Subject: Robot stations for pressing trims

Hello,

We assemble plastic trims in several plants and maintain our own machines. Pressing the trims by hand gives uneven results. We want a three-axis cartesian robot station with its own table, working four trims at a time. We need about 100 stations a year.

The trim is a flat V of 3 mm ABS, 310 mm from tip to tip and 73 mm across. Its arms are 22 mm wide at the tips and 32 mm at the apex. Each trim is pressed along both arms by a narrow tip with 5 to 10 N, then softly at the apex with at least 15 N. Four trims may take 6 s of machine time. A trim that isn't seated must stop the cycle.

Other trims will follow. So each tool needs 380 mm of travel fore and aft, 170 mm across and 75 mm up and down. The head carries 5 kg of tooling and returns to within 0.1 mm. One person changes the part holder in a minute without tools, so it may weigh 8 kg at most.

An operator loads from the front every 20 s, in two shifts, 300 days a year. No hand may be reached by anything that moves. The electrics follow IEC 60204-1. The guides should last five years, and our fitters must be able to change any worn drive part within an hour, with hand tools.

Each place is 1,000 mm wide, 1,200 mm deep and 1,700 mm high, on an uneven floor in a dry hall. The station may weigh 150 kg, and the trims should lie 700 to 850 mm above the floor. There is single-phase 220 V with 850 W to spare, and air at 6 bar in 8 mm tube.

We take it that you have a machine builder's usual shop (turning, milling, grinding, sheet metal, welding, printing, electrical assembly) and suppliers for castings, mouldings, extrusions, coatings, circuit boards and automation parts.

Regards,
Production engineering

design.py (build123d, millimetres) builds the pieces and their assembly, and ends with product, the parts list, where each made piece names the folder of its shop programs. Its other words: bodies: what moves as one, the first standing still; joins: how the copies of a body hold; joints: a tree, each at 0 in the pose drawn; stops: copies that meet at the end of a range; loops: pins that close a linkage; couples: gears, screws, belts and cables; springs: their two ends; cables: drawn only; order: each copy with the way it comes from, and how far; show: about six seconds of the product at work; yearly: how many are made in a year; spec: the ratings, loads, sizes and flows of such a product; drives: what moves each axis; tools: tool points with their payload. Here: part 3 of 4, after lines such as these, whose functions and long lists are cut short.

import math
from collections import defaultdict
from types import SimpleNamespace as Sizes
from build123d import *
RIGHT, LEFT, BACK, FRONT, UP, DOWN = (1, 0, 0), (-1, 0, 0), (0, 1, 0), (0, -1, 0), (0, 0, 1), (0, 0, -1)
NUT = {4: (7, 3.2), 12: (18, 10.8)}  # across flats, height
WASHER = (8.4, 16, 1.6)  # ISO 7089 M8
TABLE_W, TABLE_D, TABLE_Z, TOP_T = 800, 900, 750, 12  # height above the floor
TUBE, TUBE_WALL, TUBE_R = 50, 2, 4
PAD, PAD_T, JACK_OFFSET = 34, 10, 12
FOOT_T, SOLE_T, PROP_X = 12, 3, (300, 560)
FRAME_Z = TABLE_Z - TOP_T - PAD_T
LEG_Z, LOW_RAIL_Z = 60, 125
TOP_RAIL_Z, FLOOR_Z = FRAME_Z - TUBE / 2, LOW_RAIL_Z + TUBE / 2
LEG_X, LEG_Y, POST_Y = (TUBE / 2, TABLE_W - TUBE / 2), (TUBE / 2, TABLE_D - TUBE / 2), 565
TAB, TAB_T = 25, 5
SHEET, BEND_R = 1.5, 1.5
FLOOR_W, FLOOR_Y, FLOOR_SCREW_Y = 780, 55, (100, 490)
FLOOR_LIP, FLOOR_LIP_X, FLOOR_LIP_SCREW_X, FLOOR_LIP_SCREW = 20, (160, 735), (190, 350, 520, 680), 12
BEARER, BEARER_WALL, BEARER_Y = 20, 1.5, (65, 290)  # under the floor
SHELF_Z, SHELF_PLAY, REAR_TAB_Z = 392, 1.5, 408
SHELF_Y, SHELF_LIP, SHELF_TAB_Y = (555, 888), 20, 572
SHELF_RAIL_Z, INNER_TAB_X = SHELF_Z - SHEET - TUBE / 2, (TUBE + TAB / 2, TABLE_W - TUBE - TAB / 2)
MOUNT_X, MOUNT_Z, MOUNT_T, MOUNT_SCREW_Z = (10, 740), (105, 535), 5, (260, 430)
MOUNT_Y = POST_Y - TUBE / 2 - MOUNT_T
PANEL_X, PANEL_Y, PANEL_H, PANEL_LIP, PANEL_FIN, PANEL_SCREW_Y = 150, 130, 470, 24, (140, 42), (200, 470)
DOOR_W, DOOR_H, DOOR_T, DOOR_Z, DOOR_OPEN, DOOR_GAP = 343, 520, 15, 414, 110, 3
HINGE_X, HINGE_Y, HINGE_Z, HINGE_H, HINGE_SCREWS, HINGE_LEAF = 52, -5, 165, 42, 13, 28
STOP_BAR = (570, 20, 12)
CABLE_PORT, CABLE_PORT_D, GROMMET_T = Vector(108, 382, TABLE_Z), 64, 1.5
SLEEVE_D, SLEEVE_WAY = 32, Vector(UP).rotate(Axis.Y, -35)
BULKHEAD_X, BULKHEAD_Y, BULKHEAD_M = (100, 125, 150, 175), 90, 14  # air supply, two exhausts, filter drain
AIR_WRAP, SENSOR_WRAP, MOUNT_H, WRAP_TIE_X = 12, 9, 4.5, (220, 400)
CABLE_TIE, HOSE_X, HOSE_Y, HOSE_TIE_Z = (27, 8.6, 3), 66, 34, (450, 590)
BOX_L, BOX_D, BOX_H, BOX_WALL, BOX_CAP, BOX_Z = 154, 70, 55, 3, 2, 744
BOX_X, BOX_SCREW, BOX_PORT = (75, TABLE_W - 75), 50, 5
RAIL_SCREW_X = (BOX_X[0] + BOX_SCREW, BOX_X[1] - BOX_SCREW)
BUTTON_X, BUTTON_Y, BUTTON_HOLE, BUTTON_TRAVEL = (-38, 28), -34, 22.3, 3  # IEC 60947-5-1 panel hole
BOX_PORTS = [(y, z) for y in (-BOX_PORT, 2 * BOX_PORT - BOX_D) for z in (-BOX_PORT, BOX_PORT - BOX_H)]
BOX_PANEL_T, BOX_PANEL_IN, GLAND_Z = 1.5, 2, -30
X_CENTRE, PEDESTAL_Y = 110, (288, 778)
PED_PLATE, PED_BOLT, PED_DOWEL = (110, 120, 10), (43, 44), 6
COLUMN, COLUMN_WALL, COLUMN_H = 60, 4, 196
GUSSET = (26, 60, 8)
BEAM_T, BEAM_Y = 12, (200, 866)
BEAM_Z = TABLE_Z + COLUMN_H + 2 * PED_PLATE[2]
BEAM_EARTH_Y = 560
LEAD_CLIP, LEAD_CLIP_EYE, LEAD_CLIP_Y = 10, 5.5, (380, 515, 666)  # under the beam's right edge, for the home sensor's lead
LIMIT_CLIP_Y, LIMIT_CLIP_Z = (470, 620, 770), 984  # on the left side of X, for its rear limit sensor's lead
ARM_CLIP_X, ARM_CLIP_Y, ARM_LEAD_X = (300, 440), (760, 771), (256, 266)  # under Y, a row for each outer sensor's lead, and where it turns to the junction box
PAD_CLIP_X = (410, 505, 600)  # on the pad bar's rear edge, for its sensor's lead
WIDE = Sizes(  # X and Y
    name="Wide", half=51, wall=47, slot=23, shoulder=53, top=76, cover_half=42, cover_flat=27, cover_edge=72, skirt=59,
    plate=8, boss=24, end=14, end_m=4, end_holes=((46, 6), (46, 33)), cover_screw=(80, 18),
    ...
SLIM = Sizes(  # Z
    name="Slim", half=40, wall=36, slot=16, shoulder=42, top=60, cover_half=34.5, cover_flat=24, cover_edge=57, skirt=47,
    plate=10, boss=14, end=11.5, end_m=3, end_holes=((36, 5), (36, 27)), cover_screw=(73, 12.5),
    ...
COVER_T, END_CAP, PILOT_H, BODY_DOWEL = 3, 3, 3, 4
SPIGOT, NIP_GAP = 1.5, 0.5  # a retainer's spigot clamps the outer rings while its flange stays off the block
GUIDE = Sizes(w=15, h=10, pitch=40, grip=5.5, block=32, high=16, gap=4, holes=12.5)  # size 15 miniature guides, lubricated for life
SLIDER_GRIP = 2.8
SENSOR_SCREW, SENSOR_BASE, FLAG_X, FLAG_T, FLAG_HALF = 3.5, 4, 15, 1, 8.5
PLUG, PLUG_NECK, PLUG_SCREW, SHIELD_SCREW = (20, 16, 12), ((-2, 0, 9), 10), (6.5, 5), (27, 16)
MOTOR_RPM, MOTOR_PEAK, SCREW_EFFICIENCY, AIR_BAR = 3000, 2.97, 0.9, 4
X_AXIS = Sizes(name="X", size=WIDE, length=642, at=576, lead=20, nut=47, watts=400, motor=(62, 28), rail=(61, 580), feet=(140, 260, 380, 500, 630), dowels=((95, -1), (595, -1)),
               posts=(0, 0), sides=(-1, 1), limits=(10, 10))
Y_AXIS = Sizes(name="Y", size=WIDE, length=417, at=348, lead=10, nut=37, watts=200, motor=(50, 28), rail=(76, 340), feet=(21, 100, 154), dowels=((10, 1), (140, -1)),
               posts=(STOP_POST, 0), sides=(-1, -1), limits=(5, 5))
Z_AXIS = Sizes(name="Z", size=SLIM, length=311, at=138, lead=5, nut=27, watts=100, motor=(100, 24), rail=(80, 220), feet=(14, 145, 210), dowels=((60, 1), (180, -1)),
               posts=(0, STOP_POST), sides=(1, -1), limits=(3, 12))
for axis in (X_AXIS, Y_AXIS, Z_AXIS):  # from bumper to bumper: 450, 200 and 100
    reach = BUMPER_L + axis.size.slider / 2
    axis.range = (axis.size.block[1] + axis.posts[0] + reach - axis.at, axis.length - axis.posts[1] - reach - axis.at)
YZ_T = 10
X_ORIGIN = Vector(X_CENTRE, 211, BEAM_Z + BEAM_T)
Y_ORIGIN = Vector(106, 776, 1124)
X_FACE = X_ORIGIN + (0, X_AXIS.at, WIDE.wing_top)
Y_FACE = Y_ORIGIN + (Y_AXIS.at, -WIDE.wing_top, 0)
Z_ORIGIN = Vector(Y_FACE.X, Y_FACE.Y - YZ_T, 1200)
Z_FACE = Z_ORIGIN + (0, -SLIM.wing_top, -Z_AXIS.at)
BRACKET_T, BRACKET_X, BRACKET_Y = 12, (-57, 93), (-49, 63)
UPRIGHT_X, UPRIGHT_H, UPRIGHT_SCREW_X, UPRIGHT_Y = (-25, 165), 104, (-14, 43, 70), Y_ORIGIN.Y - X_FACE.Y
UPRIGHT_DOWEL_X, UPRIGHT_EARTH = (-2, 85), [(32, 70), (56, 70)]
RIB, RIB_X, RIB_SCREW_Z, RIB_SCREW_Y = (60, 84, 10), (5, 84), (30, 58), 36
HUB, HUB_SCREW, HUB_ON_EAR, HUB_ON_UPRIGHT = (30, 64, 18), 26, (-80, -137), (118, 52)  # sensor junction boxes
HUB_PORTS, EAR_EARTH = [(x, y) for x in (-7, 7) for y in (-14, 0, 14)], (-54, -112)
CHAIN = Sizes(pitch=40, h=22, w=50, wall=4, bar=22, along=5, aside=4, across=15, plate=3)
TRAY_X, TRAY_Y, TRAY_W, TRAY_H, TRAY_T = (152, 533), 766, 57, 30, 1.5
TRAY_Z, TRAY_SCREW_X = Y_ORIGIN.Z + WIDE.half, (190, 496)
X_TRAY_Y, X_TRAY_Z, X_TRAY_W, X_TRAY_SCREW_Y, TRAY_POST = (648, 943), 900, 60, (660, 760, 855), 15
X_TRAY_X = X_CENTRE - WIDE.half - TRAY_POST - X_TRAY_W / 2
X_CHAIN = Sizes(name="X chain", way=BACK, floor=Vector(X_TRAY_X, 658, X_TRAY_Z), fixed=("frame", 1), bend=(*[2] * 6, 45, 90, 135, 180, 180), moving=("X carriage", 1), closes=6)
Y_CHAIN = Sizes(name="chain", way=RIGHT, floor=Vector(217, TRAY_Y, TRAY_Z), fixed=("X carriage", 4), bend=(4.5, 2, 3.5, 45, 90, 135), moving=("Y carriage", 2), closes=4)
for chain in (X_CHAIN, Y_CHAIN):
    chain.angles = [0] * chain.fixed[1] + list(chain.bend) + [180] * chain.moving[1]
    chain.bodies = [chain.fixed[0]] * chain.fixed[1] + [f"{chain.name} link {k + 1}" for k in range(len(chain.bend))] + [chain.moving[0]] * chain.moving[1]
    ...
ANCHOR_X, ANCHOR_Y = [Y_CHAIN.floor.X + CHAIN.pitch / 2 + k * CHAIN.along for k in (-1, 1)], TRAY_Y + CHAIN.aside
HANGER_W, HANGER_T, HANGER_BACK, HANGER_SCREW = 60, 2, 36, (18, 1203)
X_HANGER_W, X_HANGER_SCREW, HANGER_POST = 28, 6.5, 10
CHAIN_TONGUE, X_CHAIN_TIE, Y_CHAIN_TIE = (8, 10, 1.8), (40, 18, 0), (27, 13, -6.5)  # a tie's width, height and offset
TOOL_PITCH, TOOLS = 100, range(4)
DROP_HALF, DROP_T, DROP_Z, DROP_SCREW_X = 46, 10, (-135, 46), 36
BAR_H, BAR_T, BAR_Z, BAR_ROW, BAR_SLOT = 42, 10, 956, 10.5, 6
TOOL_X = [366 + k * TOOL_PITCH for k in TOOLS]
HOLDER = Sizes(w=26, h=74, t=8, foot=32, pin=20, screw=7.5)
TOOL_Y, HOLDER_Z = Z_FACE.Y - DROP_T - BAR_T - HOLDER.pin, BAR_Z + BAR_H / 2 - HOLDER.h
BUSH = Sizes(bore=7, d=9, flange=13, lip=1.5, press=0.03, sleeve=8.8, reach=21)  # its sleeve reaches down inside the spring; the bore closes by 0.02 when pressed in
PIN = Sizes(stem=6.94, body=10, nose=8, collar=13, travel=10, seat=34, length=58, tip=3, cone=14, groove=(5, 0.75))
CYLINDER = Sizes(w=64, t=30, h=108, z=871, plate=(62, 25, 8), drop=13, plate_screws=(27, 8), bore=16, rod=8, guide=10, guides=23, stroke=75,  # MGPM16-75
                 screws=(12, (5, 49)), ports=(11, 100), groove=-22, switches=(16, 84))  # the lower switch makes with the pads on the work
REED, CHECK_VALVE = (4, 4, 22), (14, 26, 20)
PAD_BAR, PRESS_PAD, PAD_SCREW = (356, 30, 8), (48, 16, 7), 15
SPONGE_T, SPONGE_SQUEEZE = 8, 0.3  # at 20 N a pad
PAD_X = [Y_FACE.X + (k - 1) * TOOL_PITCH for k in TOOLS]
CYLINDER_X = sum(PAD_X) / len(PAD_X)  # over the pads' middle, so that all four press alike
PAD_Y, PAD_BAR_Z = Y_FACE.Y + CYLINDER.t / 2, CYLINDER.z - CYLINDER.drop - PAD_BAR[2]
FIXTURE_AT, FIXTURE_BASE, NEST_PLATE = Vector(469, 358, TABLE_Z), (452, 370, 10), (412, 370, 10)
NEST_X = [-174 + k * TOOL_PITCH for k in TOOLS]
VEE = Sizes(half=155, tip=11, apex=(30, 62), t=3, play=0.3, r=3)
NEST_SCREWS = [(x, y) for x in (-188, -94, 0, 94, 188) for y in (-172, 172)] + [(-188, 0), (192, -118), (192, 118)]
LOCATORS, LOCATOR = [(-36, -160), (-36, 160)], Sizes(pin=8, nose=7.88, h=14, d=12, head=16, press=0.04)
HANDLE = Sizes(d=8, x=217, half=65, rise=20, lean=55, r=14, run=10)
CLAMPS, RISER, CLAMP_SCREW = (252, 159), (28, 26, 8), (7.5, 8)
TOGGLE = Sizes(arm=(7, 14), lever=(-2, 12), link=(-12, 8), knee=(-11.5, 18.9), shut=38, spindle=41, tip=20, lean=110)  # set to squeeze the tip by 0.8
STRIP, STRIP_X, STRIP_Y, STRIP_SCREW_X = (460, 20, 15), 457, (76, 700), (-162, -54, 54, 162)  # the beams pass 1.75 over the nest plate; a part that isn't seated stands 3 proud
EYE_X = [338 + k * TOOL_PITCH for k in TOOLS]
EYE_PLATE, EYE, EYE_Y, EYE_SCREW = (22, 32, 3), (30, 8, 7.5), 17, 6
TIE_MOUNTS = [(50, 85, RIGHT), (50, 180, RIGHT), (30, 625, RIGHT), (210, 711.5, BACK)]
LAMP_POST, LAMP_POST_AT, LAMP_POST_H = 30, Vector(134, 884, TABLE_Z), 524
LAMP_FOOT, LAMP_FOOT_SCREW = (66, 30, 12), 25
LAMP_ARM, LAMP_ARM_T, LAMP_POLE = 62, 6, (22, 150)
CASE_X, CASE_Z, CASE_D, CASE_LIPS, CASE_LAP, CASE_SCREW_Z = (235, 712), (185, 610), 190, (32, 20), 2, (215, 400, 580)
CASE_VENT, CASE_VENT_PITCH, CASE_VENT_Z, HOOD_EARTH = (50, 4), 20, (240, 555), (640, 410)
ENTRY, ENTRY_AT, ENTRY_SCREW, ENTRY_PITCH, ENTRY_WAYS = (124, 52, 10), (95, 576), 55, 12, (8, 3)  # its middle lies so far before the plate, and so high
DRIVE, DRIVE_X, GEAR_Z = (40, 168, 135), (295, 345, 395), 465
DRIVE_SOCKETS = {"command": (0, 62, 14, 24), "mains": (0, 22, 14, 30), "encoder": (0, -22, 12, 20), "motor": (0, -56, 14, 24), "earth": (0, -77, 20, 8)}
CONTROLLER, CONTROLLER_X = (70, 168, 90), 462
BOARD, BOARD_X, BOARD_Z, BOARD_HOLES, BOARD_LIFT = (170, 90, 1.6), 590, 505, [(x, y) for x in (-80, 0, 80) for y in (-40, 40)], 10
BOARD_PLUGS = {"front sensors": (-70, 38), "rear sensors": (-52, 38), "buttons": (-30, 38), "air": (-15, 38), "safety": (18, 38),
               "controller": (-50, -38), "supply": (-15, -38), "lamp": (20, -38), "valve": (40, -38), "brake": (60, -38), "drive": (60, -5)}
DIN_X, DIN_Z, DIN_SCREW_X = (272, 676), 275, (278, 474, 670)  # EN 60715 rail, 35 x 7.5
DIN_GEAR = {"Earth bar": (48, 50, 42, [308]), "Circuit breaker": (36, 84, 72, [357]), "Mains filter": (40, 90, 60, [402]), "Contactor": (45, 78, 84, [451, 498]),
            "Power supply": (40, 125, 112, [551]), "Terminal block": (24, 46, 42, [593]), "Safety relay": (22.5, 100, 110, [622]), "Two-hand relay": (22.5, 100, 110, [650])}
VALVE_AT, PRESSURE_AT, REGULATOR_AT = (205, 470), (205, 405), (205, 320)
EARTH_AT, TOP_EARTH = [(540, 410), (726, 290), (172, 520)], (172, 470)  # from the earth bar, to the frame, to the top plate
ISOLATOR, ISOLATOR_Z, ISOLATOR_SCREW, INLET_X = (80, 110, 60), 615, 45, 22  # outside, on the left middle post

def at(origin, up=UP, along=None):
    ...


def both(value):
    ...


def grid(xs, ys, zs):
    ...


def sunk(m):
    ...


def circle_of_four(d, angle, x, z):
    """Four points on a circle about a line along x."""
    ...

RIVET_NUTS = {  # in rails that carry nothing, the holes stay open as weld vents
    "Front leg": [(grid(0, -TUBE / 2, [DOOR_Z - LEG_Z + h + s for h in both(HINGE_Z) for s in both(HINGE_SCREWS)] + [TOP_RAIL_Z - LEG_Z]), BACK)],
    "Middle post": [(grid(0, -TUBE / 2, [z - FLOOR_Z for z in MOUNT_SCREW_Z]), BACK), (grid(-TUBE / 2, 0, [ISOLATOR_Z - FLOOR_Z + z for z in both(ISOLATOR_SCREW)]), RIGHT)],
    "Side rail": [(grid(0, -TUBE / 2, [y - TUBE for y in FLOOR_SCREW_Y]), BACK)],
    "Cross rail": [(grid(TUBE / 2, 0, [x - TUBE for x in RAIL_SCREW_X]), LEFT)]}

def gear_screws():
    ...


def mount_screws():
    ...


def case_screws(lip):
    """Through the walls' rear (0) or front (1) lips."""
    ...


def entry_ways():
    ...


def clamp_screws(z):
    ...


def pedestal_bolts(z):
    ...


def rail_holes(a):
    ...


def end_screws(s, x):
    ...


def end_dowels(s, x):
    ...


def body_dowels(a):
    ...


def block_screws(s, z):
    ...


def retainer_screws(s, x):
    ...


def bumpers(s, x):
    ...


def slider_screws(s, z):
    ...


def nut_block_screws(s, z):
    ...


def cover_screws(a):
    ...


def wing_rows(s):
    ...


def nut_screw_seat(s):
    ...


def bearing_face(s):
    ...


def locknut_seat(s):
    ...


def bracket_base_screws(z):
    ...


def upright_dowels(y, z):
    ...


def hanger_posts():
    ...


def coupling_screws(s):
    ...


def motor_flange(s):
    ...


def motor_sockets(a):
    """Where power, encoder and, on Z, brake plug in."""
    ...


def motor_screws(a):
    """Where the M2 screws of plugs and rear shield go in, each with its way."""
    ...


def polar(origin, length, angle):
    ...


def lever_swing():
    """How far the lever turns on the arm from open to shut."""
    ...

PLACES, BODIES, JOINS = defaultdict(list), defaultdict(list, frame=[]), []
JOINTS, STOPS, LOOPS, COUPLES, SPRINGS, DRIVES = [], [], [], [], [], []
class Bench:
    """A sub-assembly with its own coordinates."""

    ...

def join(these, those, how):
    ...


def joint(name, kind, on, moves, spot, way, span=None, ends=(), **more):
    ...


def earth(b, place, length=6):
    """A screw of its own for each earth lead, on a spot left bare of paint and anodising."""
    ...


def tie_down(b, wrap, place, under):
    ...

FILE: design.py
def weld_frame():
    """MIG fillet welds; the frame is powder coated, then its rivet nuts are set."""
    b, sides = Bench(), []
    under = FRAME_Z - TUBE - TAB / 2
    for x, inner, out in zip(LEG_X, INNER_TAB_X, (LEFT, RIGHT)):
        side = Bench()
        front = side.put("Front leg", (x, LEG_Y[0], LEG_Z))
        low = side.put("Side rail", at((x, TUBE, LOW_RAIL_Z), BACK), BACK)
        post = side.put("Middle post", (x, POST_Y, FLOOR_Z))
        top = side.put("Side rail", at((x, TUBE, TOP_RAIL_Z), BACK, LEFT))
        rear = side.put("Rear leg", (x, LEG_Y[1], LEG_Z), BACK)
        join([low, top], [front, post, rear], "weld")
        for leg, y in zip((front, rear), LEG_Y):
            join(side.put("Leg cap", (x, y, FRAME_Z)), leg, "weld")
            join(side.put("Foot plate", (x, y, LEG_Z - FOOT_T), DOWN), leg, "weld")
        join(side.put("Frame pad", (x, POST_Y, FRAME_Z)), top, "weld")
        for upright, y, k in ((front, LEG_Y[0], 1), (post, POST_Y, -1), (post, POST_Y, 1), (rear, LEG_Y[1], -1)):
            join(side.put("Panel tab", at((x + out[0] * (TUBE / 2 - TUBE_R - TAB_T), y + k * (TUBE + TAB) / 2, under), out), out), [upright, top], "weld")
        join(side.put("Panel tab", (inner, SHELF_TAB_Y, SHELF_Z - SHEET - TAB_T)), post, "weld")
        join(side.put("Panel tab", at((inner, TABLE_D - TUBE_R - TAB_T, REAR_TAB_Z), BACK), BACK), rear, "weld")
        sides.append((side, {TOP_RAIL_Z: (front, top, rear), LOW_RAIL_Z: (front, low, rear)}))
    b.mount("left side", sides[0][0], LEFT)
    for heights, faces in (([TOP_RAIL_Z] * 3, (FRONT, DOWN, DOWN)), ((LOW_RAIL_Z, LOW_RAIL_Z, SHELF_RAIL_Z), (UP, FRONT, UP))):
        for k, (y, z, face) in enumerate(zip((LEG_Y[0], POST_Y, LEG_Y[1]), heights, faces)):
            join(b.put("Cross rail", at((TUBE, y, z), RIGHT, face), RIGHT), [ends[heights[0]][k] for _, ends in sides], "weld")
    join(b.put("Cross rail", at((TUBE, PEDESTAL_Y[0], TOP_RAIL_Z), RIGHT, DOWN), RIGHT), [ends[TOP_RAIL_Z][1] for _, ends in sides], "weld")  # under the near pedestal
    join(b.put("Floor bearer", [at((TUBE, y, FLOOR_Z - BEARER / 2), RIGHT) for y in BEARER_Y], RIGHT), [ends[LOW_RAIL_Z][1] for _, ends in sides], "weld")
    b.mount("right side", sides[1][0], RIGHT)
    for rail, xs, y in (("Side rail-2", LEG_X[0], PEDESTAL_Y[0]), ("Cross rail-7", PROP_X, PEDESTAL_Y[0]), ("Cross rail-2", PROP_X, POST_Y), ("Cross rail-3", PROP_X[0], LEG_Y[1])):
        join(b.put("Frame pad", grid(xs, y, FRAME_Z)), rail, "weld")
    join(b.put("Frame pad", (TABLE_W / 2, DOOR_T + PAD / 2, FRAME_Z - TUBE - PAD_T), DOWN), "Cross rail-1", "weld")  # upper stop of both doors
    used = {"Side rail": (0, 2), "Cross rail": (0, 3, 4, 5)}
    for tube, rows in RIVET_NUTS.items():
        for k in used.get(tube, (0, 1)):
            for spots, way in rows:
                join(b.within(PLACES[tube][k]).along("Rivet nut", spots, -Vector(way), 15), f"{tube}-{k + 1}", "crimp")  # upset behind the wall
    return b


def weld_pedestal(y):
    b, t = Bench(at((X_CENTRE, y, TABLE_Z))), PED_PLATE[2]
    foot = b.put("Pedestal plate", (0, 0, 0))
    column = b.put("Pedestal column", (0, 0, t))
    head = b.put("Pedestal plate", at((0, 0, COLUMN_H + 2 * t), DOWN))
    join(column, [foot, head], "weld")
    for end, z, rise in ((foot, t, 1), (head, t + COLUMN_H, -1)):
        for k in both(1):
            join(b.put("Gusset", at((-k * rise * GUSSET[2] / 2, k * COLUMN / 2, z), (k * rise, 0, 0), (0, k, 0)), (0, k, 0)), [column, end], "weld")
    return b


GEAR = Bench(at((0, MOUNT_Y, 0), FRONT))  # the mounting plate's face: x across, y up, z toward the doors
FRAME_EARTH = at((LEG_X[1], POST_Y - TUBE / 2, MOUNT_SCREW_Z[0]), FRONT)
ENTRY_PLACE = at((CASE_X[0], MOUNT_Y - ENTRY_AT[0], ENTRY_AT[1]), LEFT, FRONT)
HOOD_LUG = at((HOOD_EARTH[0], MOUNT_Y - CASE_D + SHEET, HOOD_EARTH[1]), BACK)
ISOLATOR_PLACE = at((0, POST_Y, ISOLATOR_Z), LEFT, FRONT)


def build_case_wall(piece, x, inward, spots):
    b = Bench()
    wall = b.put(piece, at((x, MOUNT_Y, 0), inward, FRONT))
    join(b.along("Clinch nut", [(x, MOUNT_Y - CASE_D + 2 * SHEET, z) for x, z in spots], BACK, 10), wall, "press")
    if piece == "Entry wall":
        entry = b.within(ENTRY_PLACE)
        join(entry.along("Clinch nut", grid(both(ENTRY_SCREW), 0, -SHEET), DOWN, 10), wall, "press")
        entry.put("Entry plate", (0, 0, 0))
        entry.screw("Button", 4, 16, grid(both(ENTRY_SCREW), 0, ENTRY[2]), UP)
    return b


def fit_control_gear():
    b, (ears, air), rows = GEAR, gear_screws(), len(CASE_SCREW_Z)
    b.put("Mounting plate", (0, 0, -MOUNT_T))
    b.mount("left case wall", build_case_wall("Entry wall", CASE_X[0], RIGHT, case_screws(1)[:rows]))
    b.mount("right case wall", build_case_wall("Case wall", CASE_X[1], LEFT, case_screws(1)[rows:]))
    b.screw("Button", 4, 6, [(x, y, SHEET) for x, y in case_screws(0)], UP)  # the lips bear on bare metal, which earths the walls
    b.put("Servo drive", grid(DRIVE_X, GEAR_Z, 0))
    b.put("Motion controller", (CONTROLLER_X, GEAR_Z, 0))
    b.screw("Button", 4, 8, [(x, y, 3) for x, y in ears], UP)
    b.put("Solenoid valve", (*VALVE_AT, 0))
    b.put("Pressure switch", (*PRESSURE_AT, 0))
    b.put("Air regulator", (*REGULATOR_AT, 0))
    b.screw("Cap", 4, 25, [(x, y, 20) for x, y in air], UP)
    rail = b.put("DIN rail", (DIN_X[0], DIN_Z, 0))
    b.screw("Button", 4, 6, grid(DIN_SCREW_X, DIN_Z, 1), UP)
    for x, name in sorted((x, name) for name, size in DIN_GEAR.items() for x in size[3]):
        join(b.put(name, (x, DIN_Z, 0), UP), rail, "snap")
    for spot in EARTH_AT:
        earth(b, Pos(*spot))
    spots = [Vector(BOARD_X + x, BOARD_Z + y, 0) for x, y in BOARD_HOLES]
    b.put("Board standoff", spots)
    b.put("IO board", (BOARD_X, BOARD_Z, BOARD_LIFT))
    b.screw("Button", 3, 6, [s + (0, 0, BOARD_LIFT + BOARD[2]) for s in spots], UP)
    return b


def fit_cabinet(b):
    for k, spot in enumerate(grid(LEG_X, LEG_Y, 0)):
        foot = Bench(at(spot))
        foot.unit([("Levelling foot", (0, 0, 0), None), ("Foot sole", (0, 0, 0), None)], UP)
        foot.put("Nut M12", (0, 0, LEG_Z - FOOT_T - NUT[12][1]))
        b.mount(f"foot {k + 1}", foot, DOWN, 60)
    floor, from_left = Bench(), [[0, -160, 0], [0, 0, 60], [-TABLE_W, 0, 0]]
    floor.put("Cabinet floor", (TABLE_W / 2, 0, FLOOR_Z))
    floor.put("Side panel", at((PANEL_X, MOUNT_Y, FLOOR_Z + SHEET), LEFT, FRONT))
    floor.screw("Button", 4, 8, grid(PANEL_X - PANEL_LIP / 2, PANEL_SCREW_Y, FLOOR_Z + 2 * SHEET), UP)
    floor.along("Nut M4", grid(PANEL_X - PANEL_LIP / 2, PANEL_SCREW_Y, FLOOR_Z), DOWN)
    earth(b, FRAME_EARTH, 10)
    b.mount("control gear", fit_control_gear(), path=from_left)
    b.screw("Button", 4, 16, [(x, MOUNT_Y, z) for x, z in mount_screws()], FRONT, path=[[0, -160, 0], [0, 0, 45], [-TABLE_W, 0, 0]])
    b.mount("cabinet floor", floor, path=[[0, -3, 8], [-TABLE_W, 0, 0]])
    for x, out in zip(LEG_X, both(2 * TUBE)):
        b.screw("Button", 4, 10, grid(x, FLOOR_SCREW_Y, FLOOR_Z + SHEET), UP, path=[[0, 0, TUBE], [out, 0, 0]])
    b.screw("Button", 4, 6, grid(PANEL_X - PANEL_LIP / 2, MOUNT_Y - SHEET, MOUNT_SCREW_Z), FRONT, path=from_left)
    b.screw("Button", 4, 6, grid(FLOOR_LIP_SCREW_X, MOUNT_Y - SHEET, FLOOR_Z + FLOOR_LIP_SCREW), FRONT)
    hood = Bench()
    hood.put("Case hood", at((0, MOUNT_Y - CASE_D, 0), BACK))
    earth(hood, HOOD_LUG, 8)
    hood.within(HOOD_LUG).along("Nut M4", grid(0, 0, -SHEET), DOWN)
    b.mount("case hood", hood, FRONT, MOUNT_Y + TUBE)
    b.screw("Button", 4, 8, [(x, MOUNT_Y - CASE_D, z) for x, z in case_screws(1)], FRONT)
    switch = b.within(ISOLATOR_PLACE)
    switch.put("Isolator", (0, 0, 0))
    switch.screw("Button", 4, 12, grid(0, both(ISOLATOR_SCREW), 3), UP, path=[[-2 * ISOLATOR[2], 0, 0]])
    switch.put("Mains inlet", at((INLET_X, -ISOLATOR[1] / 2, ISOLATOR[2] / 2), BACK), FRONT)
    for union, xs in (("Bulkhead union", BULKHEAD_X[:3]), ("Drain union", BULKHEAD_X[3:])):
        b.put(union, grid(xs, BULKHEAD_Y, FLOOR_Z + SHEET), path=[[0, 0, TUBE], [0, -3 * TUBE, 0]])
    b.along("Bulkhead nut", grid(BULKHEAD_X, BULKHEAD_Y, FLOOR_Z), DOWN, 80)
    b.put("Shelf", at((TABLE_W / 2, 0, SHELF_Z), DOWN), path=[[0, 0, 2 * TUBE], [0, TABLE_D / 2, 0]])
    b.screw("Button", 5, 8, grid(INNER_TAB_X, SHELF_TAB_Y, SHELF_Z), UP, path=[[0, 0, TUBE], [0, TABLE_D / 2, 0]])
    b.screw("Button", 4, 10, grid(RAIL_SCREW_X, LEG_Y[1], SHELF_Z), UP)
    b.put("Door stop", (TABLE_W / 2, LEG_Y[0], FLOOR_Z), FRONT)
    b.screw("Cap", 4, 20, grid(RAIL_SCREW_X, LEG_Y[0], FLOOR_Z + STOP_BAR[2]), UP)
    for z in HOSE_TIE_Z:
        mount = b.put("Tie mount", at((TUBE, HOSE_Y, z), RIGHT), RIGHT, path=[[30, 0, 0], [0, -100, 0]])
        join(mount, "Front leg-1", "glue")
        join(b.put("Cable tie", (HOSE_X, HOSE_Y, z - CABLE_TIE[2] / 2), in_place="tied"), mount, "tie")
    top = Bench(at((0, 0, TABLE_Z - TOP_T)))
    top.put("Top plate", (0, 0, 0))
    earth(top, at((*TOP_EARTH, 0), DOWN))
    b.mount("top plate", top)  # it is jacked level and shimmed on the welded pads; the shims are left out
    b.screw("Cap", 8, 16, grid(LEG_X, LEG_Y, TABLE_Z - 7), UP)
    join(b.put("Grommet", CABLE_PORT), "Top plate-1", "snap")


def fit_doors(main):
    for name, x, up, along in (("left door", HINGE_X, UP, RIGHT), ("right door", TABLE_W - HINGE_X, DOWN, LEFT)):
        b = Bench(at((x, HINGE_Y, DOOR_Z), up, along))
        swung = Rot(0, 0, -DOOR_OPEN)
        leaf = b.within(swung, name)
        door = leaf.put("Door", at((DOOR_GAP + DOOR_W / 2, -HINGE_Y, 0), BACK))
        for z in both(HINGE_Z):
            pair = leaf.unit([("Hinge frame leaf", swung.inverse() * Pos(0, 0, z), "frame"), ("Hinge door leaf", (0, 0, z), name)], FRONT)
        heights = [h + s for h in both(HINGE_Z) for s in both(HINGE_SCREWS)]
        leaf.screw("Button", 4, 6, grid(HINGE_LEAF, SHEET - HINGE_Y, heights), BACK)
        main.mount(name, b, FRONT)
        main.within(b.frame).screw("Button", 4, 10, grid(LEG_X[0] - HINGE_X, -HINGE_Y - 2, heights), FRONT)
        joint(name, "hinge", "frame", name, b.point((0, 0, 0)), up, (0, DOOR_OPEN), (pair, (door, "Door stop-1")), holds_by=pair)


def fit_button_boxes(main):
    buttons = ((("stop button", "Red cap"), ("left start", "Green cap")), (("right start", "Green cap"), ("emergency stop", "Mushroom head")))
    for x, inward, pair in zip(BOX_X, (1, -1), buttons):
        b = main.within(at((x, 0, BOX_Z)))
        b.put("Button box", (0, 0, 0), FRONT)
        b.screw("Button", 4, 12, grid(both(BOX_SCREW), -BOX_WALL, TOP_RAIL_Z - BOX_Z), FRONT)
        for dx, (name, cap) in zip(BUTTON_X, pair):
            spot = (dx, BUTTON_Y, 0)
            parts = b.unit([("Emergency stop body" if cap == "Mushroom head" else "Button body", spot, None), (cap, spot, name)], UP)
            b.put("Button nut", at((dx, BUTTON_Y, -BOX_WALL), DOWN), path=[[0, 0, -30], [0, -BOX_D, 0]])
            joint(name, "slide", "frame", name, b.point(spot), DOWN, (0, BUTTON_TRAVEL), (parts, parts), holds_by=parts)  # only the mushroom latches, the others spring back
        b.put("Box panel", at((0, BOX_PANEL_IN + BOX_PANEL_T - BOX_D, -BOX_H / 2 - 0.2), FRONT), (-inward, 0, 0), BOX_L + 10)
        for k in both(1):
            place, way, face = at((k * (BOX_L + BOX_CAP) / 2 - BOX_CAP / 2, 0, 0), RIGHT), (k, 0, 0), k * (BOX_L / 2 + BOX_CAP)
            if k == inward:
                cap = Bench(b.frame)
                cap.put("Gland cap", place)
                cap.along("Cable gland", grid(face, BUTTON_Y, GLAND_Z), way)
                cap.along("Gland nut", grid(k * BOX_L / 2, BUTTON_Y, GLAND_Z), (-k, 0, 0))
                b.mount(f"gland cap at {x}", cap, way, 40)
            else:
                b.put("Box cap", place, way)
            b.screw("Button", 3, 8, [(face, y, z) for y, z in BOX_PORTS], way)


def sensor_places(a):
    """Home, then the two limits."""
    s = a.size
    spots = zip((0, a.range[0] + a.limits[0] - FLAG_HALF, a.range[1] - a.limits[1] + FLAG_HALF), (a.sides[0], a.sides[1], a.sides[1]))
    return [at((a.at + FLAG_X + x, k * s.half, s.slot), (0, k, 0), (-k, 0, 0)) for x, k in spots]


def build_screw(a, fixed, moving, turning):
    """The ball screw with its nut block, bearing block and bearings."""
    s, b = a.size, Bench(a.frame, turning)
    on_axis = lambda x: at((x, 0, s.axis), RIGHT)
    face = a.at - s.nut_block[0] / 2
    shaft, nut = b.unit([(f"{a.name} ball screw", on_axis(0), None), (f"{a.name} ball nut", (face, 0, s.axis), moving)], UP)
    b.put(f"{s.name} nut block", (a.at, 0, 0), RIGHT, a.length, moving)
    b.screw("Cap", s.nut_m, s.flange[2] + 2 * s.nut_m, circle_of_four(*s.nut_holes, face - s.flange[2], s.axis), LEFT, moving)
    housing = b.put(f"{s.name} bearing block", (0, 0, 0), LEFT, 100, fixed)
    for x in (bearing_face(s) + s.fixed[2], bearing_face(s)):
        inner, outer = b.unit([(f"{s.name} fixed bearing inner", on_axis(x), None), (f"{s.name} fixed bearing outer", on_axis(x), fixed)], LEFT, 80)
        join(inner, shaft, "press")
    b.put(f"{s.name} retainer", (s.block[0], 0, 0), LEFT, 70, fixed)
    b.screw("Cap", s.retainer_m, s.retainer[1] + 2 * s.retainer_m, retainer_screws(s, s.block[0] - NIP_GAP - s.retainer[1]), LEFT, fixed)
    b.put(f"{s.name} spacer", on_axis(locknut_seat(s)), LEFT)
    b.put(f"{s.name} locknut", on_axis(locknut_seat(s) - s.locknut[1]), LEFT)
    inner, outer = b.unit([(f"{s.name} floating bearing inner", on_axis(a.length), None), (f"{s.name} floating bearing outer", on_axis(a.length), fixed)], RIGHT)
    join(inner, shaft, "press")
    join(b.put(f"{s.name} circlip", on_axis(a.length + s.floating[2]), RIGHT), shaft, "snap")
    joint(turning, "hinge", fixed, turning, b.point((bearing_face(s), 0, s.axis)), b.way(RIGHT))
    COUPLES.append({"follows": turning, "drive": a.name, "ratio": -360 / a.lead, "between": [shaft, nut], "unit": True})
    return b

def build_module(a, fixed, moving):
    s, b, turning = a.size, Bench(a.frame, fixed), f"{a.name} screw"
    carriage = b.within(Pos(a.at, 0, 0), moving)
    body = b.put(f"{a.name} body", (0, 0, 0))
    b.put(f"{a.name} rail", grid(0, s.rails, s.seat))
    b.screw("Cap", 3, GUIDE.grip + s.seat - 0.5, grid(rail_holes(a), s.rails, s.seat + GUIDE.grip), UP)
    for x in s.guides:
        carriage.put(s.guide, grid(x, s.rails, s.seat), RIGHT, a.length - a.at + 50)
    sled = carriage.put(f"{s.name} slider", (0, 0, 0))
    carriage.screw("Cap", 3, 6, slider_screws(s, s.seat + GUIDE.high + SLIDER_GRIP), UP)
    b.mount(turning, build_screw(a, fixed, moving, turning), UP, 100)
    b.screw("Countersunk", s.block_m, s.seat + 2 * s.block_m - 1, block_screws(s, 0), DOWN)
    carriage.screw("Cap", 4, s.nut_screws[2], nut_block_screws(s, nut_screw_seat(s)), UP)
    for place in sorted(sensor_places(a), key=lambda place: place.position.X):
        b.put("Slot nut", place, RIGHT, a.length)
    end, ends = Bench(a.frame, fixed), []
    end.put(f"{s.name} end block", (a.length, 0, 0))
    for bench, x, way, post in ((b, s.block[1], RIGHT, a.posts[0]), (end, a.length, LEFT, a.posts[1])):
        if bench is b:  # these go into the bearing block before the screw is lowered in
            bench = Bench(a.frame, fixed)
            bench.steps = next(step["steps"] for step in b.steps if step.get("group") == turning)
        if post:
            bench.along("Stop post", bumpers(s, x), way, 10)
        ends.append((sled, bench.along("Bumper", bumpers(s, x + way[0] * post), way, 10)[0]))
    b.dowel(BODY_DOWEL, 10, end_dowels(s, 0), LEFT, body)
    b.dowel(s.wing_dowel, 10, body_dowels(a), DOWN, body)
    b.mount(f"{a.name} end block", end, RIGHT, 60)
    b.put(f"{s.name} end cap", at((a.length + s.end - END_CAP, 0, 0), RIGHT), RIGHT)
    b.screw("Countersunk", s.end_m, s.end + 1.5 * s.end_m, end_screws(s, a.length + s.end), RIGHT)
    b.put(f"{s.name} motor housing", (0, 0, 0), LEFT)
    b.sink(s.end_m, s.plate, end_screws(s, -s.plate), LEFT)

    motor, hub = Bench(a.frame, fixed), at((s.coupling[1], 0, s.axis), RIGHT)
    by = motor.unit([(f"{a.name} motor", a.motor_place, None), (f"{a.name} rotor", a.motor_place, turning)], UP)
    for spots, way in motor_screws(a)[1:]:
        motor.within(a.motor_place).screw("Cap", 2, 6, spots, -Vector(way))
    coupling = motor.put(f"{s.name} coupling", hub, RIGHT, body=turning)
    join(coupling, [by[1], f"{a.name} ball screw-1"], "clamp")
    m, spots = coupling_screws(s)
    motor.within(hub, turning).screw("Cap", m, 2 * m + 4, spots[:1], BACK)
    b.mount(f"{a.name} motor", motor, LEFT, 80)
    b.screw("Cap", s.motor_m, motor_flange(s) + 2 * s.motor_m, circle_of_four(s.motor_circle, 45, -s.plate - s.boss - motor_flange(s), s.axis), LEFT)
    b.within(hub, turning).screw("Cap", m, 2 * m + 4, spots[1:], BACK)  # the key reaches it through the gap under the cover
    b.within(a.motor_place).along("Motor plug", motor_sockets(a), DOWN)
    b.within(a.motor_place).screw("Cap", 2, 16, [spot - (0, 0, PLUG[2]) for spot in motor_screws(a)[0][0]], DOWN)

    for place in sensor_places(a):
        b.within(place).put("Slot sensor", (0, 0, 0))
        b.within(place).screw("Cap", 3, 8, grid(both(SENSOR_SCREW), 0, SENSOR_BASE), UP)
    for k in sorted(set(a.sides)):
        wing = carriage.within(at((FLAG_X, k * s.wing[1], s.flag), (0, k, 0), (-k, 0, 0)))
        wing.put("Sensor flag", (0, 0, 0), BACK)
        wing.screw("Button", 3, 6, grid(both(SENSOR_SCREW), 0, FLAG_T), UP)
    b.put(f"{a.name} cover", (0, 0, 0))
    b.screw("Countersunk", 3, 8, cover_screws(a), UP)
    carriage.dowel(s.wing_dowel, 10, grid(0, wing_rows(s), s.wing_top), UP, sled)

    # The range is from bumper to bumper; the controller stops short of the limits, and keeps pins and pads off fixture, handles, clamps, sensors and pedestals
    # It ramps X and Y at 3 m/s2, which asks 85 N of the rubber soles, and holds the Z motor to its rated torque.
    joint(a.name, "slide", fixed, moving, carriage.point((0, 0, s.seat + GUIDE.h)), b.way(RIGHT), a.range, ends)
    torque = a.watts / (MOTOR_RPM * math.pi / 30)
    thrust = round(SCREW_EFFICIENCY * 2 * math.pi * torque * 1000 / a.lead)
    DRIVES.append({"joint": a.name, "by": by, "rated": thrust, "peak": round(MOTOR_PEAK * thrust), "speed": MOTOR_RPM / 60 * a.lead, "brake": a is Z_AXIS})
    return b


def build_x_axis():
    b = Bench()
    b.mount("X module", build_module(X_AXIS, "frame", "X carriage"), UP)
    beam = b.put("Beam", (X_CENTRE, 0, BEAM_Z), DOWN)
    b.dowel(PED_DOWEL, 18, grid(X_CENTRE - PED_BOLT[0], PEDESTAL_Y, BEAM_Z), DOWN, beam, BEAM_T)
    b.sink(WIDE.foot_m, BEAM_T, grid([X_CENTRE + x for x in both(WIDE.foot_y)], [X_ORIGIN.Y + y for y in X_AXIS.feet], BEAM_Z), DOWN)
    earth(b, BEAM_LUG, 8)
    join(b.put("Lead clip", LEAD_CLIPS, DOWN, 20), beam, "glue")
    join(b.put("Lead clip", LIMIT_CLIPS, LEFT, 20), "X body-1", "glue")
    return b


def fit_hub(b, place):
    b.within(place).put("Junction box", (0, 0, 0), travel=30)
    b.within(place).screw("Cap", 4, 25, grid(0, both(HUB_SCREW), HUB[2]), UP)


def fit_y_axis(main):
    b, back = Bench(at(X_FACE), "X carriage"), UPRIGHT_Y + BRACKET_T
    upright = b.put("Bracket upright", (0, UPRIGHT_Y, BRACKET_T))
    b.dowel(WIDE.wing_dowel, 10, upright_dowels(UPRIGHT_Y, BRACKET_T), DOWN, upright)
    b.put("Bracket base", (0, 0, 0), DOWN)
    b.sink(6, BRACKET_T, bracket_base_screws(0)[0], DOWN)
    b.put("Bracket rib", grid(RIB_X, back, BRACKET_T), BACK, 80)
    b.sink(5, BRACKET_T, bracket_base_screws(0)[1], DOWN)
    b.sink(5, BRACKET_T, grid(RIB_X, UPRIGHT_Y, [BRACKET_T + z for z in RIB_SCREW_Z]), FRONT)
    main.mount("XY bracket", b, UP)
    main.within(b.frame, b.body).sink(WIDE.wing_m, BRACKET_T, grid(wing_rows(WIDE), WIDE.wing_x, BRACKET_T), UP)
    b = main.within(Location(), "X carriage")
    b.mount("Y module", build_module(Y_AXIS, "X carriage", "Y carriage"), FRONT)
    b.screw("Cap", WIDE.foot_m, 22, grid([Y_ORIGIN.X + x for x in Y_AXIS.feet], Y_ORIGIN.Y + BRACKET_T, [Y_ORIGIN.Z + z for z in both(WIDE.foot_y)]), BACK)
    fit_hub(b, Y_HUB)
    for row in ARM_CLIPS:
        join(b.put("Lead clip", row, DOWN, 20), "Y body-1", "glue")
    for place in UPRIGHT_LUGS:
        earth(b, place, 8)


def build_tool(k):
    b, name = Bench(at((TOOL_X[k], TOOL_Y, HOLDER_Z)), "Z carriage"), f"pin {k + 1}"
    holder = b.put("Tool holder", (0, 0, 0))
    bush = b.put("Pin bush", (0, 0, 0), UP, 80)
    join(bush, holder, "press")
    spring = b.put("Pin spring", (0, 0, -PIN.seat), DOWN)
    pin = b.put("Press pin", (0, 0, 0), DOWN, body=name)
    clip = b.put("E-clip", at((0, 0, HOLDER.t + BUSH.lip), UP, BACK), FRONT, 30, name)
    join(clip, pin, "snap")
    joint(name, "slide", "Z carriage", name, b.point((0, 0, 0)), UP, (0, PIN.travel), ((clip, bush), (pin, bush)))
    SPRINGS.append({"copy": spring, "from": [name, b.point((0, 0, -PIN.seat))], "to": ["Z carriage", b.point((0, 0, 0))]})
    return b


def build_pad_press():
    b, top = Bench(at((0, PAD_Y, PAD_BAR_Z)), "pad bar"), PAD_BAR[2]
    spot = (CYLINDER_X, 0, CYLINDER.z - PAD_BAR_Z)
    switches = [("Cylinder switch", reed - (0, PAD_Y, PAD_BAR_Z), "Y carriage") for reed in REEDS]
    by = b.unit([("Cylinder body", spot, "Y carriage"), ("Cylinder rods", spot, None), *switches], UP)[:2]
    b.put("Pad bar", (CYLINDER_X, 0, 0), DOWN)
    b.within(Pos(CYLINDER_X, 0, 0)).sink(5, PAD_BAR[2], grid(*map(both, CYLINDER.plate_screws), 0), DOWN)
    for x in PAD_X:
        pad = b.put("Press pad", (x, 0, -PRESS_PAD[2]), DOWN)
        b.screw("Cap", 4, 10 if x in PAD_X[1:3] else 16, grid([x + dx for dx in both(PAD_SCREW)], 0, sunk(4) - PRESS_PAD[2]), DOWN)
        join(b.put("Pad sponge", (x, 0, -PRESS_PAD[2] - SPONGE_T), DOWN), pad, "glue")
    b.put("Pad sensor", (PAD_X[3], 0, top))
    b.put("Nut M4", [Vector(PAD_X[k] + dx, 0, top + lift) for k, lift in ((0, 0), (3, 2)) for dx in both(PAD_SCREW)])  # jam nuts; beside the cylinder's plate there is no room for them
    joint("pad press", "slide", "Y carriage", "pad bar", b.point(spot), DOWN, (0, CYLINDER.stroke), (by, by))
    force = round(math.pi * CYLINDER.bore ** 2 / 4 * AIR_BAR / 10)
    DRIVES.append({"joint": "pad press", "by": by, "rated": round(0.75 * force), "peak": force, "speed": 200})
    return b


def fit_head(main):
    b = main.within(Location(), "Y carriage")
    face = b.within(at(Y_FACE, FRONT))
    face.put("YZ plate", (0, 0, 0))
    face.sink(WIDE.wing_m, YZ_T, grid(WIDE.wing_x, wing_rows(WIDE), YZ_T), UP)
    b.mount("Z module", build_module(Z_AXIS, "Y carriage", "Z carriage"), FRONT)
    face.sink(SLIM.foot_m, YZ_T, grid(both(SLIM.foot_y), [Z_ORIGIN.Z - Y_FACE.Z - x for x in Z_AXIS.feet], 0), DOWN)
    fit_hub(b, Z_HUB)
    earth(b, HEAD_LUG, 8)
    b.mount("pad press", build_pad_press(), RIGHT, 500)
    b.sink(4, CYLINDER.t, grid([CYLINDER_X + x for x in both(CYLINDER.screws[0])], Y_FACE.Y + CYLINDER.t, [CYLINDER.z + z for z in CYLINDER.screws[1]]), BACK)
    join(b.put("Check valve", LIFT_PORT, BACK, 30), "Cylinder body-1", "press")
    join(b.put("Lead clip", PAD_CLIPS, BACK, 20, "pad bar"), "Pad bar-1", "glue")
    face, rows = main.within(at(Z_FACE, FRONT), "Z carriage"), [BAR_Z - Z_FACE.Z + z for z in both(BAR_ROW)]
    face.put("Drop plate", (0, 0, 0))
    face.sink(SLIM.wing_m, DROP_T, grid(wing_rows(SLIM), SLIM.wing_x, DROP_T), UP)
    face.put("Tool bar", (0, BAR_Z - Z_FACE.Z, DROP_T))
    face.sink(5, BAR_T, grid(both(DROP_SCREW_X), rows, DROP_T + BAR_T), UP)
    for k in TOOLS:
        face.mount(f"tool {k + 1}", build_tool(k), UP, 60)
        face.sink(4, HOLDER.t + 1, grid([TOOL_X[k] - Z_FACE.X + x for x in both(HOLDER.screw)], rows, DROP_T + BAR_T + HOLDER.t), UP)


def link_places(chain):
    return [at(a, tuple((b - a).cross(chain.axis)), tuple(b - a)) for a, b in zip(chain.pins, chain.pins[1:])]


def lay_chain(b, chain, tie, anchor):
    """The links that never leave the tray lie still on it; the others hinge on each other. Each end has a tie for strain relief."""
    places, bodies, pins, last = link_places(chain), chain.bodies, chain.pins, len(chain.bodies) - 1
    ends = [b.put("Chain end", places[0], body=bodies[0])]
    anchor(b.within(places[0] * Pos(CHAIN.pitch / 2, 0, CHAIN.plate - CHAIN.h / 2), bodies[0]))
    for k in range(1, last):  # the links snap together, and have stops for a radius of 50 that are left out
        b.put("Chain link", places[k], body=bodies[k], in_place="opened")
    ends.append(b.put("Chain end", places[last], body=bodies[last], in_place="opened"))
    for k in range(chain.fixed[1], chain.closes):
        joint(bodies[k], "hinge", bodies[k - 1], bodies[k], pins[k], chain.axis)
    for k in range(last - chain.moving[1], chain.closes - 1, -1):
        joint(bodies[k], "hinge", bodies[k + 1], bodies[k], pins[k + 1], chain.axis)
    LOOPS.append({"between": [bodies[chain.closes], bodies[chain.closes - 1]], "at": list(pins[chain.closes]), "axis": list(chain.axis)})
    for k, end in zip((0, last), ends):
        spot = (CHAIN.pitch / 2 + 12, tie[2], CHAIN.plate - CHAIN.h / 2 - CHAIN_TONGUE[2] + tie[1] / 2)
        join(b.put(f"Cable tie {tie[0]}", places[k] * at(spot, RIGHT), body=bodies[k], in_place="tied"), end, "tie")


def fit_y_chain(main):
    b, head, end = main.within(Location(), "X carriage"), main.within(Location(), "Y carriage"), Y_CHAIN.end
    b.put("Chain tray", (TRAY_X[0], TRAY_Y, TRAY_Z))
    b.screw("Button", 4, 8, grid(TRAY_SCREW_X, ANCHOR_Y, TRAY_Z + TRAY_T), UP)
    for x in WRAP_TIE_X:
        tie_down(b, AIR_WRAP, at((x, TRAY_Y + TRAY_W / 2, TRAY_Z + TRAY_H / 2), BACK, UP), "Chain tray-1")
    lay_chain(b, Y_CHAIN, Y_CHAIN_TIE, lambda link: link.screw("Button", 4, 12, grid(both(CHAIN.along), CHAIN.aside, 0), UP))
    head.put("Chain bracket", at(end + (0, 0, HANGER_T), DOWN), UP, 170)
    head.screw("Button", 4, 8, grid([end.X + x for x in both(HANGER_SCREW[0])], Y_FACE.Y + HANGER_T, HANGER_SCREW[1]), BACK)
    head.screw("Button", 4, 8, [end + (0, y, HANGER_T) for y in both(CHAIN.across)], UP)
    head.along("Nut M4", [end + (0, y, -CHAIN.plate) for y in both(CHAIN.across)], DOWN)


def fit_x_chain(b):
    def anchor(link):
        link.screw("Button", 4, 10, grid(0, both(CHAIN.across), 0), UP)
        link.along("Nut M4", grid(0, both(CHAIN.across), -CHAIN.plate - TRAY_T), DOWN)

    carriage, end = b.within(Location(), "X carriage"), X_CHAIN.end
    posts = grid(X_CENTRE - WIDE.half, X_TRAY_SCREW_Y, BEAM_Z + BEAM_T / 2)
    b.along("Tray post", posts, LEFT)
    b.put("X chain tray", at((X_TRAY_X, X_TRAY_Y[0], X_TRAY_Z), UP, BACK), LEFT)
    b.screw("Button", 4, 8, [spot - (TRAY_POST + TRAY_T, 0, 0) for spot in posts], LEFT)
    lay_chain(b, X_CHAIN, X_CHAIN_TIE, anchor)
    posts = [X_FACE + spot for spot in hanger_posts()]
    carriage.along("Bracket post", posts, LEFT)
    carriage.put("X chain bracket", end, LEFT)
    carriage.screw("Button", 4, 8, [spot - (HANGER_POST + HANGER_T, 0, 0) for spot in posts], LEFT)
    carriage.screw("Button", 4, 10, [end + (x, 0, -CHAIN.plate) for x in both(CHAIN.across)], DOWN, path=[[0, 0, -2 * CHAIN.h], [-2 * CHAIN.w, 0, 0]])  # their heads face the leads
    carriage.along("Nut M4", [end + (x, 0, HANGER_T) for x in both(CHAIN.across)], UP)


def fit_work_place(main):
    for y, k in zip(STRIP_Y, (1, -1)):
        top = TABLE_Z + STRIP[2]
        main.put("Sensor strip", (STRIP_X, y, TABLE_Z), travel=30)
        main.screw("Cap", 4, 20, grid([STRIP_X + x for x in STRIP_SCREW_X], y, top - sunk(4)), UP)
        main.put("Sensor plate", [at(spot, UP, (k, 0, 0)) for spot in grid(EYE_X, y, top)], travel=30)
        main.screw("Countersunk", 3, 8, grid(EYE_X, y, top + EYE_PLATE[2]), UP)
        main.put("Part sensor", [at(spot, UP, (k, 0, 0)) for spot in grid(EYE_X, y + k * EYE_Y, top + EYE_PLATE[2])], travel=30)
        main.screw("Cap", 2, 10, grid([x + dx for x in EYE_X for dx in both(EYE_SCREW)], y + k * EYE_Y, top + EYE_PLATE[2] + EYE[2]), UP)
    for x, y, across in TIE_MOUNTS:
        tie_down(main, SENSOR_WRAP, at((x, y, TABLE_Z), UP, across), "Top plate-1")
    table, t = main.within(at(FIXTURE_AT)), TOGGLE
    for k, spot in enumerate(grid(both(CLAMPS[0]), both(CLAMPS[1]), RISER[2])):
        b, name = table.within(at(spot, UP, LEFT if spot.X > 0 else RIGHT)), f"clamp {k + 1}"
        arm, link = f"{name} arm", f"{name} link"
        b.put("Clamp riser", (0, 0, -RISER[2]))
        parts = (("base", None), ("link", link), ("arm", arm), ("tip", arm), ("lever", name), ("grip", name))
        base, knee, heel = b.unit([(f"Clamp {part}", (0, 0, 0), body) for part, body in parts], UP)[:3]
        b.screw("Cap", 4, 20, clamp_screws(1.5), UP)
        pivot = lambda spot: b.point((spot[0], 0, spot[1]))
        joint(arm, "hinge", "frame", arm, pivot(t.arm), b.way(BACK))
        joint(name, "hinge", arm, name, pivot(t.lever), b.way(FRONT), (0, lever_swing()), ((base, heel), (base, knee)), holds_by=[base, knee])
        joint(link, "hinge", "frame", link, pivot(t.link), b.way(BACK))
        LOOPS.append({"between": [name, link], "at": pivot(t.knee), "axis": b.way(BACK)})
    join(table.put("Locating pin", [(x, y, 0) for x, y in LOCATORS]), "Top plate-1", "press")

    b, base_t = Bench(at(FIXTURE_AT)), FIXTURE_BASE[2]
    top = base_t + NEST_PLATE[2]
    base = b.put("Fixture base", (0, 0, 0))
    join(b.put("Locating bush", [(x, y, 0) for x, y in LOCATORS]), base, "press")
    nests = b.put("Nest plate", (0, 0, base_t))
    b.sink(3, NEST_PLATE[2], [(x, y, top) for x, y in NEST_SCREWS], UP)
    b.put("Handle", [at((k * HANDLE.x, 0, base_t), UP, (k, 0, 0)) for k in both(1)])
    b.screw("Countersunk", 4, 20, grid(both(HANDLE.x), both(HANDLE.half), 0), DOWN)
    main.mount("fixture", b, UP, 80)
    join(base, "Top plate-1", "rests")
    join(table.put("Workpiece", grid(NEST_X, 0, top - VEE.t)), nests, "rests")


def fit_lamp(main):
    b, top = Bench(at(LAMP_POST_AT)), LAMP_FOOT[2] + LAMP_POST_H
    b.put("Lamp post", (0, 0, LAMP_FOOT[2]))
    b.put("Lamp foot", (0, 0, 0), DOWN)
    b.screw("Countersunk", 8, 25, grid(0, 0, 0), DOWN)
    b.put("Lamp arm", (0, 0, top))
    b.screw("Cap", 8, 20, grid(0, 0, top + LAMP_ARM_T), UP)
    b.put("Signal lamp", (0, -LAMP_ARM, top))
    b.along("Pole nut", grid(0, -LAMP_ARM, top), DOWN, 50)
    main.mount("lamp post", b, UP, 30)
    main.within(b.frame).screw("Cap", 6, 22, grid(both(LAMP_FOOT_SCREW), 0, LAMP_FOOT[2]), UP)


X_AXIS.frame, Y_AXIS.frame, Z_AXIS.frame = at(X_ORIGIN, UP, BACK), at(Y_ORIGIN, FRONT, RIGHT), at(Z_ORIGIN, FRONT, DOWN)
for axis, turn in ((X_AXIS, 0), (Y_AXIS, -90), (Z_AXIS, 180)):  # the plugs hang under X and Y, and face the operator on Z
    axis.motor_place = Pos(-axis.size.plate - axis.size.boss, 0, axis.size.axis) * Rot(turn, 0, 0)
BEAM_LUG, HEAD_LUG = at((X_CENTRE - WIDE.half, BEAM_EARTH_Y, BEAM_Z + BEAM_T / 2), LEFT), at(Y_FACE + (EAR_EARTH[0], 0, EAR_EARTH[1]), BACK)
UPRIGHT_LUGS = [at(X_FACE + (x, UPRIGHT_Y + BRACKET_T, BRACKET_T + z), BACK) for x, z in UPRIGHT_EARTH]
LEAD_CLIPS = [at(spot, DOWN, BACK) for spot in grid(X_CENTRE + WIDE.half - LEAD_CLIP / 2, LEAD_CLIP_Y, BEAM_Z)]
LIMIT_CLIPS = [at(spot, LEFT, BACK) for spot in grid(X_CENTRE - WIDE.half, LIMIT_CLIP_Y, LIMIT_CLIP_Z)]
ARM_CLIPS = [[at(spot, DOWN) for spot in grid(ARM_CLIP_X, y, Y_ORIGIN.Z - WIDE.half)] for y in ARM_CLIP_Y]
PAD_CLIPS = [at(spot, BACK) for spot in grid(PAD_CLIP_X, PAD_Y + PAD_BAR[1] / 2, PAD_BAR_Z + PAD_BAR[2] / 2)]
REEDS = grid(CYLINDER_X + CYLINDER.groove, Y_FACE.Y + CYLINDER.t - REED[1] / 2, [CYLINDER.z + z for z in CYLINDER.switches])
LIFT_PORT = at((CYLINDER_X, Y_FACE.Y + CYLINDER.t + 2, CYLINDER.z + CYLINDER.ports[0]), BACK, LEFT)
X_LEAD_TIE, Z_LEAD_TIE = at((66, 135, 937.5), BACK, DOWN), at((413, 618, 1380), (12, -69, 8), (69, 12, 0))
Y_HUB = at(X_FACE + (HUB_ON_UPRIGHT[0], UPRIGHT_Y + BRACKET_T, BRACKET_T + HUB_ON_UPRIGHT[1]), BACK)
Z_HUB = at(Y_FACE + (HUB_ON_EAR[0], 0, HUB_ON_EAR[1]), BACK)

STATION = Bench()
STATION.mount("welded frame", weld_frame(), UP)
fit_cabinet(STATION)
fit_work_place(STATION)
for number, y in enumerate(PEDESTAL_Y):
    STATION.dowel(PED_DOWEL, 18, grid([X_CENTRE + x for x in both(PED_BOLT[0])], y, TABLE_Z), UP, "Top plate-1", TOP_T)
    STATION.mount(f"pedestal {number + 1}", weld_pedestal(y), UP)
STATION.put("Washer M8", pedestal_bolts(TABLE_Z + PED_PLATE[2]))
STATION.screw("Cap", 8, 22, pedestal_bolts(TABLE_Z + PED_PLATE[2] + WASHER[2]), UP)
STATION.mount("X axis", build_x_axis(), UP)
STATION.screw("Cap", 8, 20, pedestal_bolts(BEAM_Z - PED_PLATE[2]), DOWN)
fit_y_axis(STATION)
fit_head(STATION)
fit_y_chain(STATION)
fit_x_chain(STATION)
STATION.put("Lead tie", X_LEAD_TIE, in_place="tied")
STATION.put("Arch tie", Z_LEAD_TIE, body="Y carriage", in_place="tied")
fit_lamp(STATION)
fit_button_boxes(STATION)
fit_doors(STATION)


# ---- Cables and air lines ----
CABLES = []  # the points of a free loop stay with one of its two bodies
LEAD, WRAP, HOSE, EARTH = "black rubber", "#dcdce0 plastic", "#cfc9b6 plastic", "green rubber"
MAINS_D, EARTH_D = 6.5, 3.5  # 1.5 mm2 cores; earth leads 2.5 mm2
UNDER_Z, SOCKET_Y, OVER_RAIL_Z, UNDER_RAIL_Z = 648, MOUNT_Y - DRIVE[2] - 8, DIN_Z + 80, DIN_Z - 78
LANES = iter([polar((0, 0), r, 360 / count * k) for r, count in ((11.5, 11), (5.2, 5)) for k in range(count)])  # places in the sleeve
CHAIN_LANES = iter([(y, -1.2) for y in (15, 9, 3, -3, -9, -15)] + [(y, 5) for y in (12, 4, -4, -12)])  # and in the X chain, in two layers
WAYS = iter(entry_ways()[::-1])


def run(body, *corners, r=30):
    """Points and directions along straight runs with rounded corners."""
    corners = [Vector(c) for c in corners]
    stations = []
    for k, (a, b) in enumerate(zip(corners, corners[1:])):
        way, length, first, last = (b - a).normalized(), (b - a).length, k == 0, k == len(corners) - 2
        back = min(r, length if first or last else length / 2)
        marks = [0 if first else back, length if last else length - back]
        if marks[1] - marks[0] < 3:
            marks = [0 if first else length if last else length / 2]
        stations += [[body, [round(v, 1) for v in a + way * mark], [round(v, 3) for v in way]] for mark in marks]
    return stations


def cable(d, finish, *runs):
    CABLES.append({"d": d, "finish": finish, "through": [station for part in runs for station in part]})


def on(place, *spots):
    return [(place * Pos(spot)).position for spot in spots]


def from_plug(a, k, length=22):
    slant = Vector(-1, 0, 1).normalized()
    return on(a.frame * a.motor_place * at(motor_sockets(a)[k], DOWN), *[Vector(PLUG_NECK[0]) + slant * (PLUG_NECK[1] + step) for step in (0, length)])


def through_chain(chain, y, z=0):
    """From the moving end to the fixed one."""
    stations = []
    for place, body in zip(link_places(chain), chain.bodies):
        middle, ahead = on(place, (CHAIN.pitch / 2, y, z), (CHAIN.pitch / 2 - 1, y, z))
        stations.insert(0, [body, list(middle), list(ahead - middle)])
    return stations


def along_x(start, finish, drop=95):
    """Down behind the Y motor, through the X chain, and on through the table."""
    (y, z), links = next(CHAIN_LANES), link_places(X_CHAIN)
    turn, mouth = on(links[-1], (CHAIN.pitch + 24 + z, y, z), (CHAIN.pitch, y, z))
    into = run("X carriage", *start, turn + (0, 0, drop), turn, mouth, r=20)
    return into + through_chain(X_CHAIN, y, z) + through_table(on(links[0], (-5, y, z), (-70, y, z)), finish)


def through_table(start, finish):
    """Down behind the near pedestal, through the sleeve and the grommet."""
    top, low = on(at(CABLE_PORT, SLEEVE_WAY, BACK), *grid(*next(LANES), (130, -124)))
    return run("frame", *start, (top.X, top.Y, Vector(start[-1]).Z), top, low, *finish, r=36)


def into_case(x, y, z):
    """Through a way of its own in the entry plate, over the gear, and down."""
    outside, inside = on(ENTRY_PLACE, *grid(*next(WAYS), (50, -38)))
    return [outside, inside, (x, y, inside.Z), (x, y, z)]


def drive_socket(k, name, *heights):
    return [Vector(DRIVE_X[k], SOCKET_Y - y, GEAR_Z + DRIVE_SOCKETS[name][1]) for y in heights]


def board_plug(name):
    x, y = BOARD_PLUGS[name]
    return [Vector(BOARD_X + x, MOUNT_Y - BOARD_LIFT - BOARD[2] - lift, BOARD_Z + y) for lift in (0, 60)]


def din(name, k=0, end=1, dx=0):
    """A terminal on the upper (1) or lower (-1) side of a unit on the rail."""
    _, h, _, xs = DIN_GEAR[name]
    return grid(xs[k] + dx, MOUNT_Y - 25, (DIN_Z + end * h / 2, OVER_RAIL_Z if end > 0 else UNDER_RAIL_Z))


def to_drive(a, k):
    front, socket = drive_socket("XYZ".index(a.name), ("motor", "encoder")[k], 34 - 10 * k, 0)
    return [*into_case(front.X - 14, front.Y, GEAR_Z), front, socket]


def to_board(name):
    plug, front = board_plug(name)
    return [*into_case(*front), plug]


def to_controller(k):
    plug = Vector(CONTROLLER_X - 16, MOUNT_Y - CONTROLLER[2] - 8, GEAR_Z - 5 - 15 * k)
    return [*into_case(*(plug + (0, -40 - 6 * k, 0))), plug]


def to_rail(name, dx=0):
    terminal, above = din(name, dx=dx)
    return [*into_case(above.X, SOCKET_Y - 18, above.Z), above, terminal]


def from_lug(place, lift=25):
    return on(place, (4.5, 0, 1.5), (4.5, 0, lift))


def sensor_lead(a, k):
    return on(a.frame * sensor_places(a)[k], (0, 4, 10), (0, -7, 10))


def clip_eyes(clips):
    return [on(place, (0, 0, LEAD_CLIP_EYE))[0] for place in clips]


def to_hub(hub, k):
    return on(hub, *[(*HUB_PORTS[k], HUB[2] + z) for z in (20, 4)])


TRAY_RUN_Z = Y_CHAIN.pins[0].Z
into_chain = lambda y: [Y_CHAIN.pins[-1] + (x, y, 0) for x in (-45, -12)]
out_of_tray = lambda y: [Y_CHAIN.pins[0] + (-10, y, 0), (170, TRAY_Y + y, TRAY_RUN_Z), (105, TRAY_Y + y + 4, 1205), (5, TRAY_Y + y + 20, 1188)]
for k in range(2):  # power and encoder leads of X and Y
    cable(6, LEAD, through_table([*from_plug(X_AXIS, k, 72 - 28 * k), (66, 78, 930 + 8 * k), (66, 190, 938 + 7 * k), (60, 290, 905 + 7 * k)], to_drive(X_AXIS, k)))
    cable(6, LEAD, along_x([*from_plug(Y_AXIS, k, 18), (2 - 22 * k, 765, 1085)], to_drive(Y_AXIS, k), drop=45))
arch = lambda k, y: run("Y carriage", *from_plug(Z_AXIS, k, 16), (412 + 7 * k, 586, 1384), (400 + 7 * k, 655, 1376), (385, 700 + y, 1300), *into_chain(y))
for k, y in enumerate((-17, -11)):  # power and encoder leads of Z
    cable(6, LEAD, arch(k, y), through_chain(Y_CHAIN, y), along_x(out_of_tray(y), to_drive(Z_AXIS, k)))

# Air at 4 bar: bulkhead, regulator, pressure switch, valve, then two tubes. After the X chain they share a spiral wrap, which is tied behind the tray and hangs in a free loop to the cylinder.
FORK, WRAP_END, BEHIND_TRAY = Vector(512, 775, 992), Vector(16, 802, 1150), (TRAY_Y + TRAY_W / 2 + MOUNT_H + AIR_WRAP / 2, TRAY_Z + TRAY_H / 2)
cable(AIR_WRAP, WRAP, run("Y carriage", FORK, FORK + (5, 8, 10)), run("X carriage", (534, 805, 1075), (490, *BEHIND_TRAY), (165, *BEHIND_TRAY), (80, 808, 1202), (10, 808, 1190), WRAP_END, r=45))
for dx in both(5):
    cable(6, WRAP, along_x([WRAP_END], [(178 + dx, 365, 500), *grid(VALVE_AT[0] + dx, (450, MOUNT_Y - 22), VALVE_AT[1] + 10)]))
PRESS_PORT = Vector(CYLINDER_X, Y_FACE.Y + CYLINDER.t + 8, CYLINDER.z + CYLINDER.ports[1])
cable(6, WRAP, run("Y carriage", PRESS_PORT, PRESS_PORT + (0, 22, 0), FORK))
cable(6, WRAP, run("Y carriage", *on(LIFT_PORT, (0, 0, CHECK_VALVE[2]), (0, 0, CHECK_VALVE[2] + 20)), (CYLINDER_X, 765, 950), FORK))
cable(4, WRAP, run("Y carriage", *on(LIFT_PORT, *grid(0, (CHECK_VALVE[1] - 7, 50), 14)), PRESS_PORT + (0, 10, 0)))  # the check valve's pilot
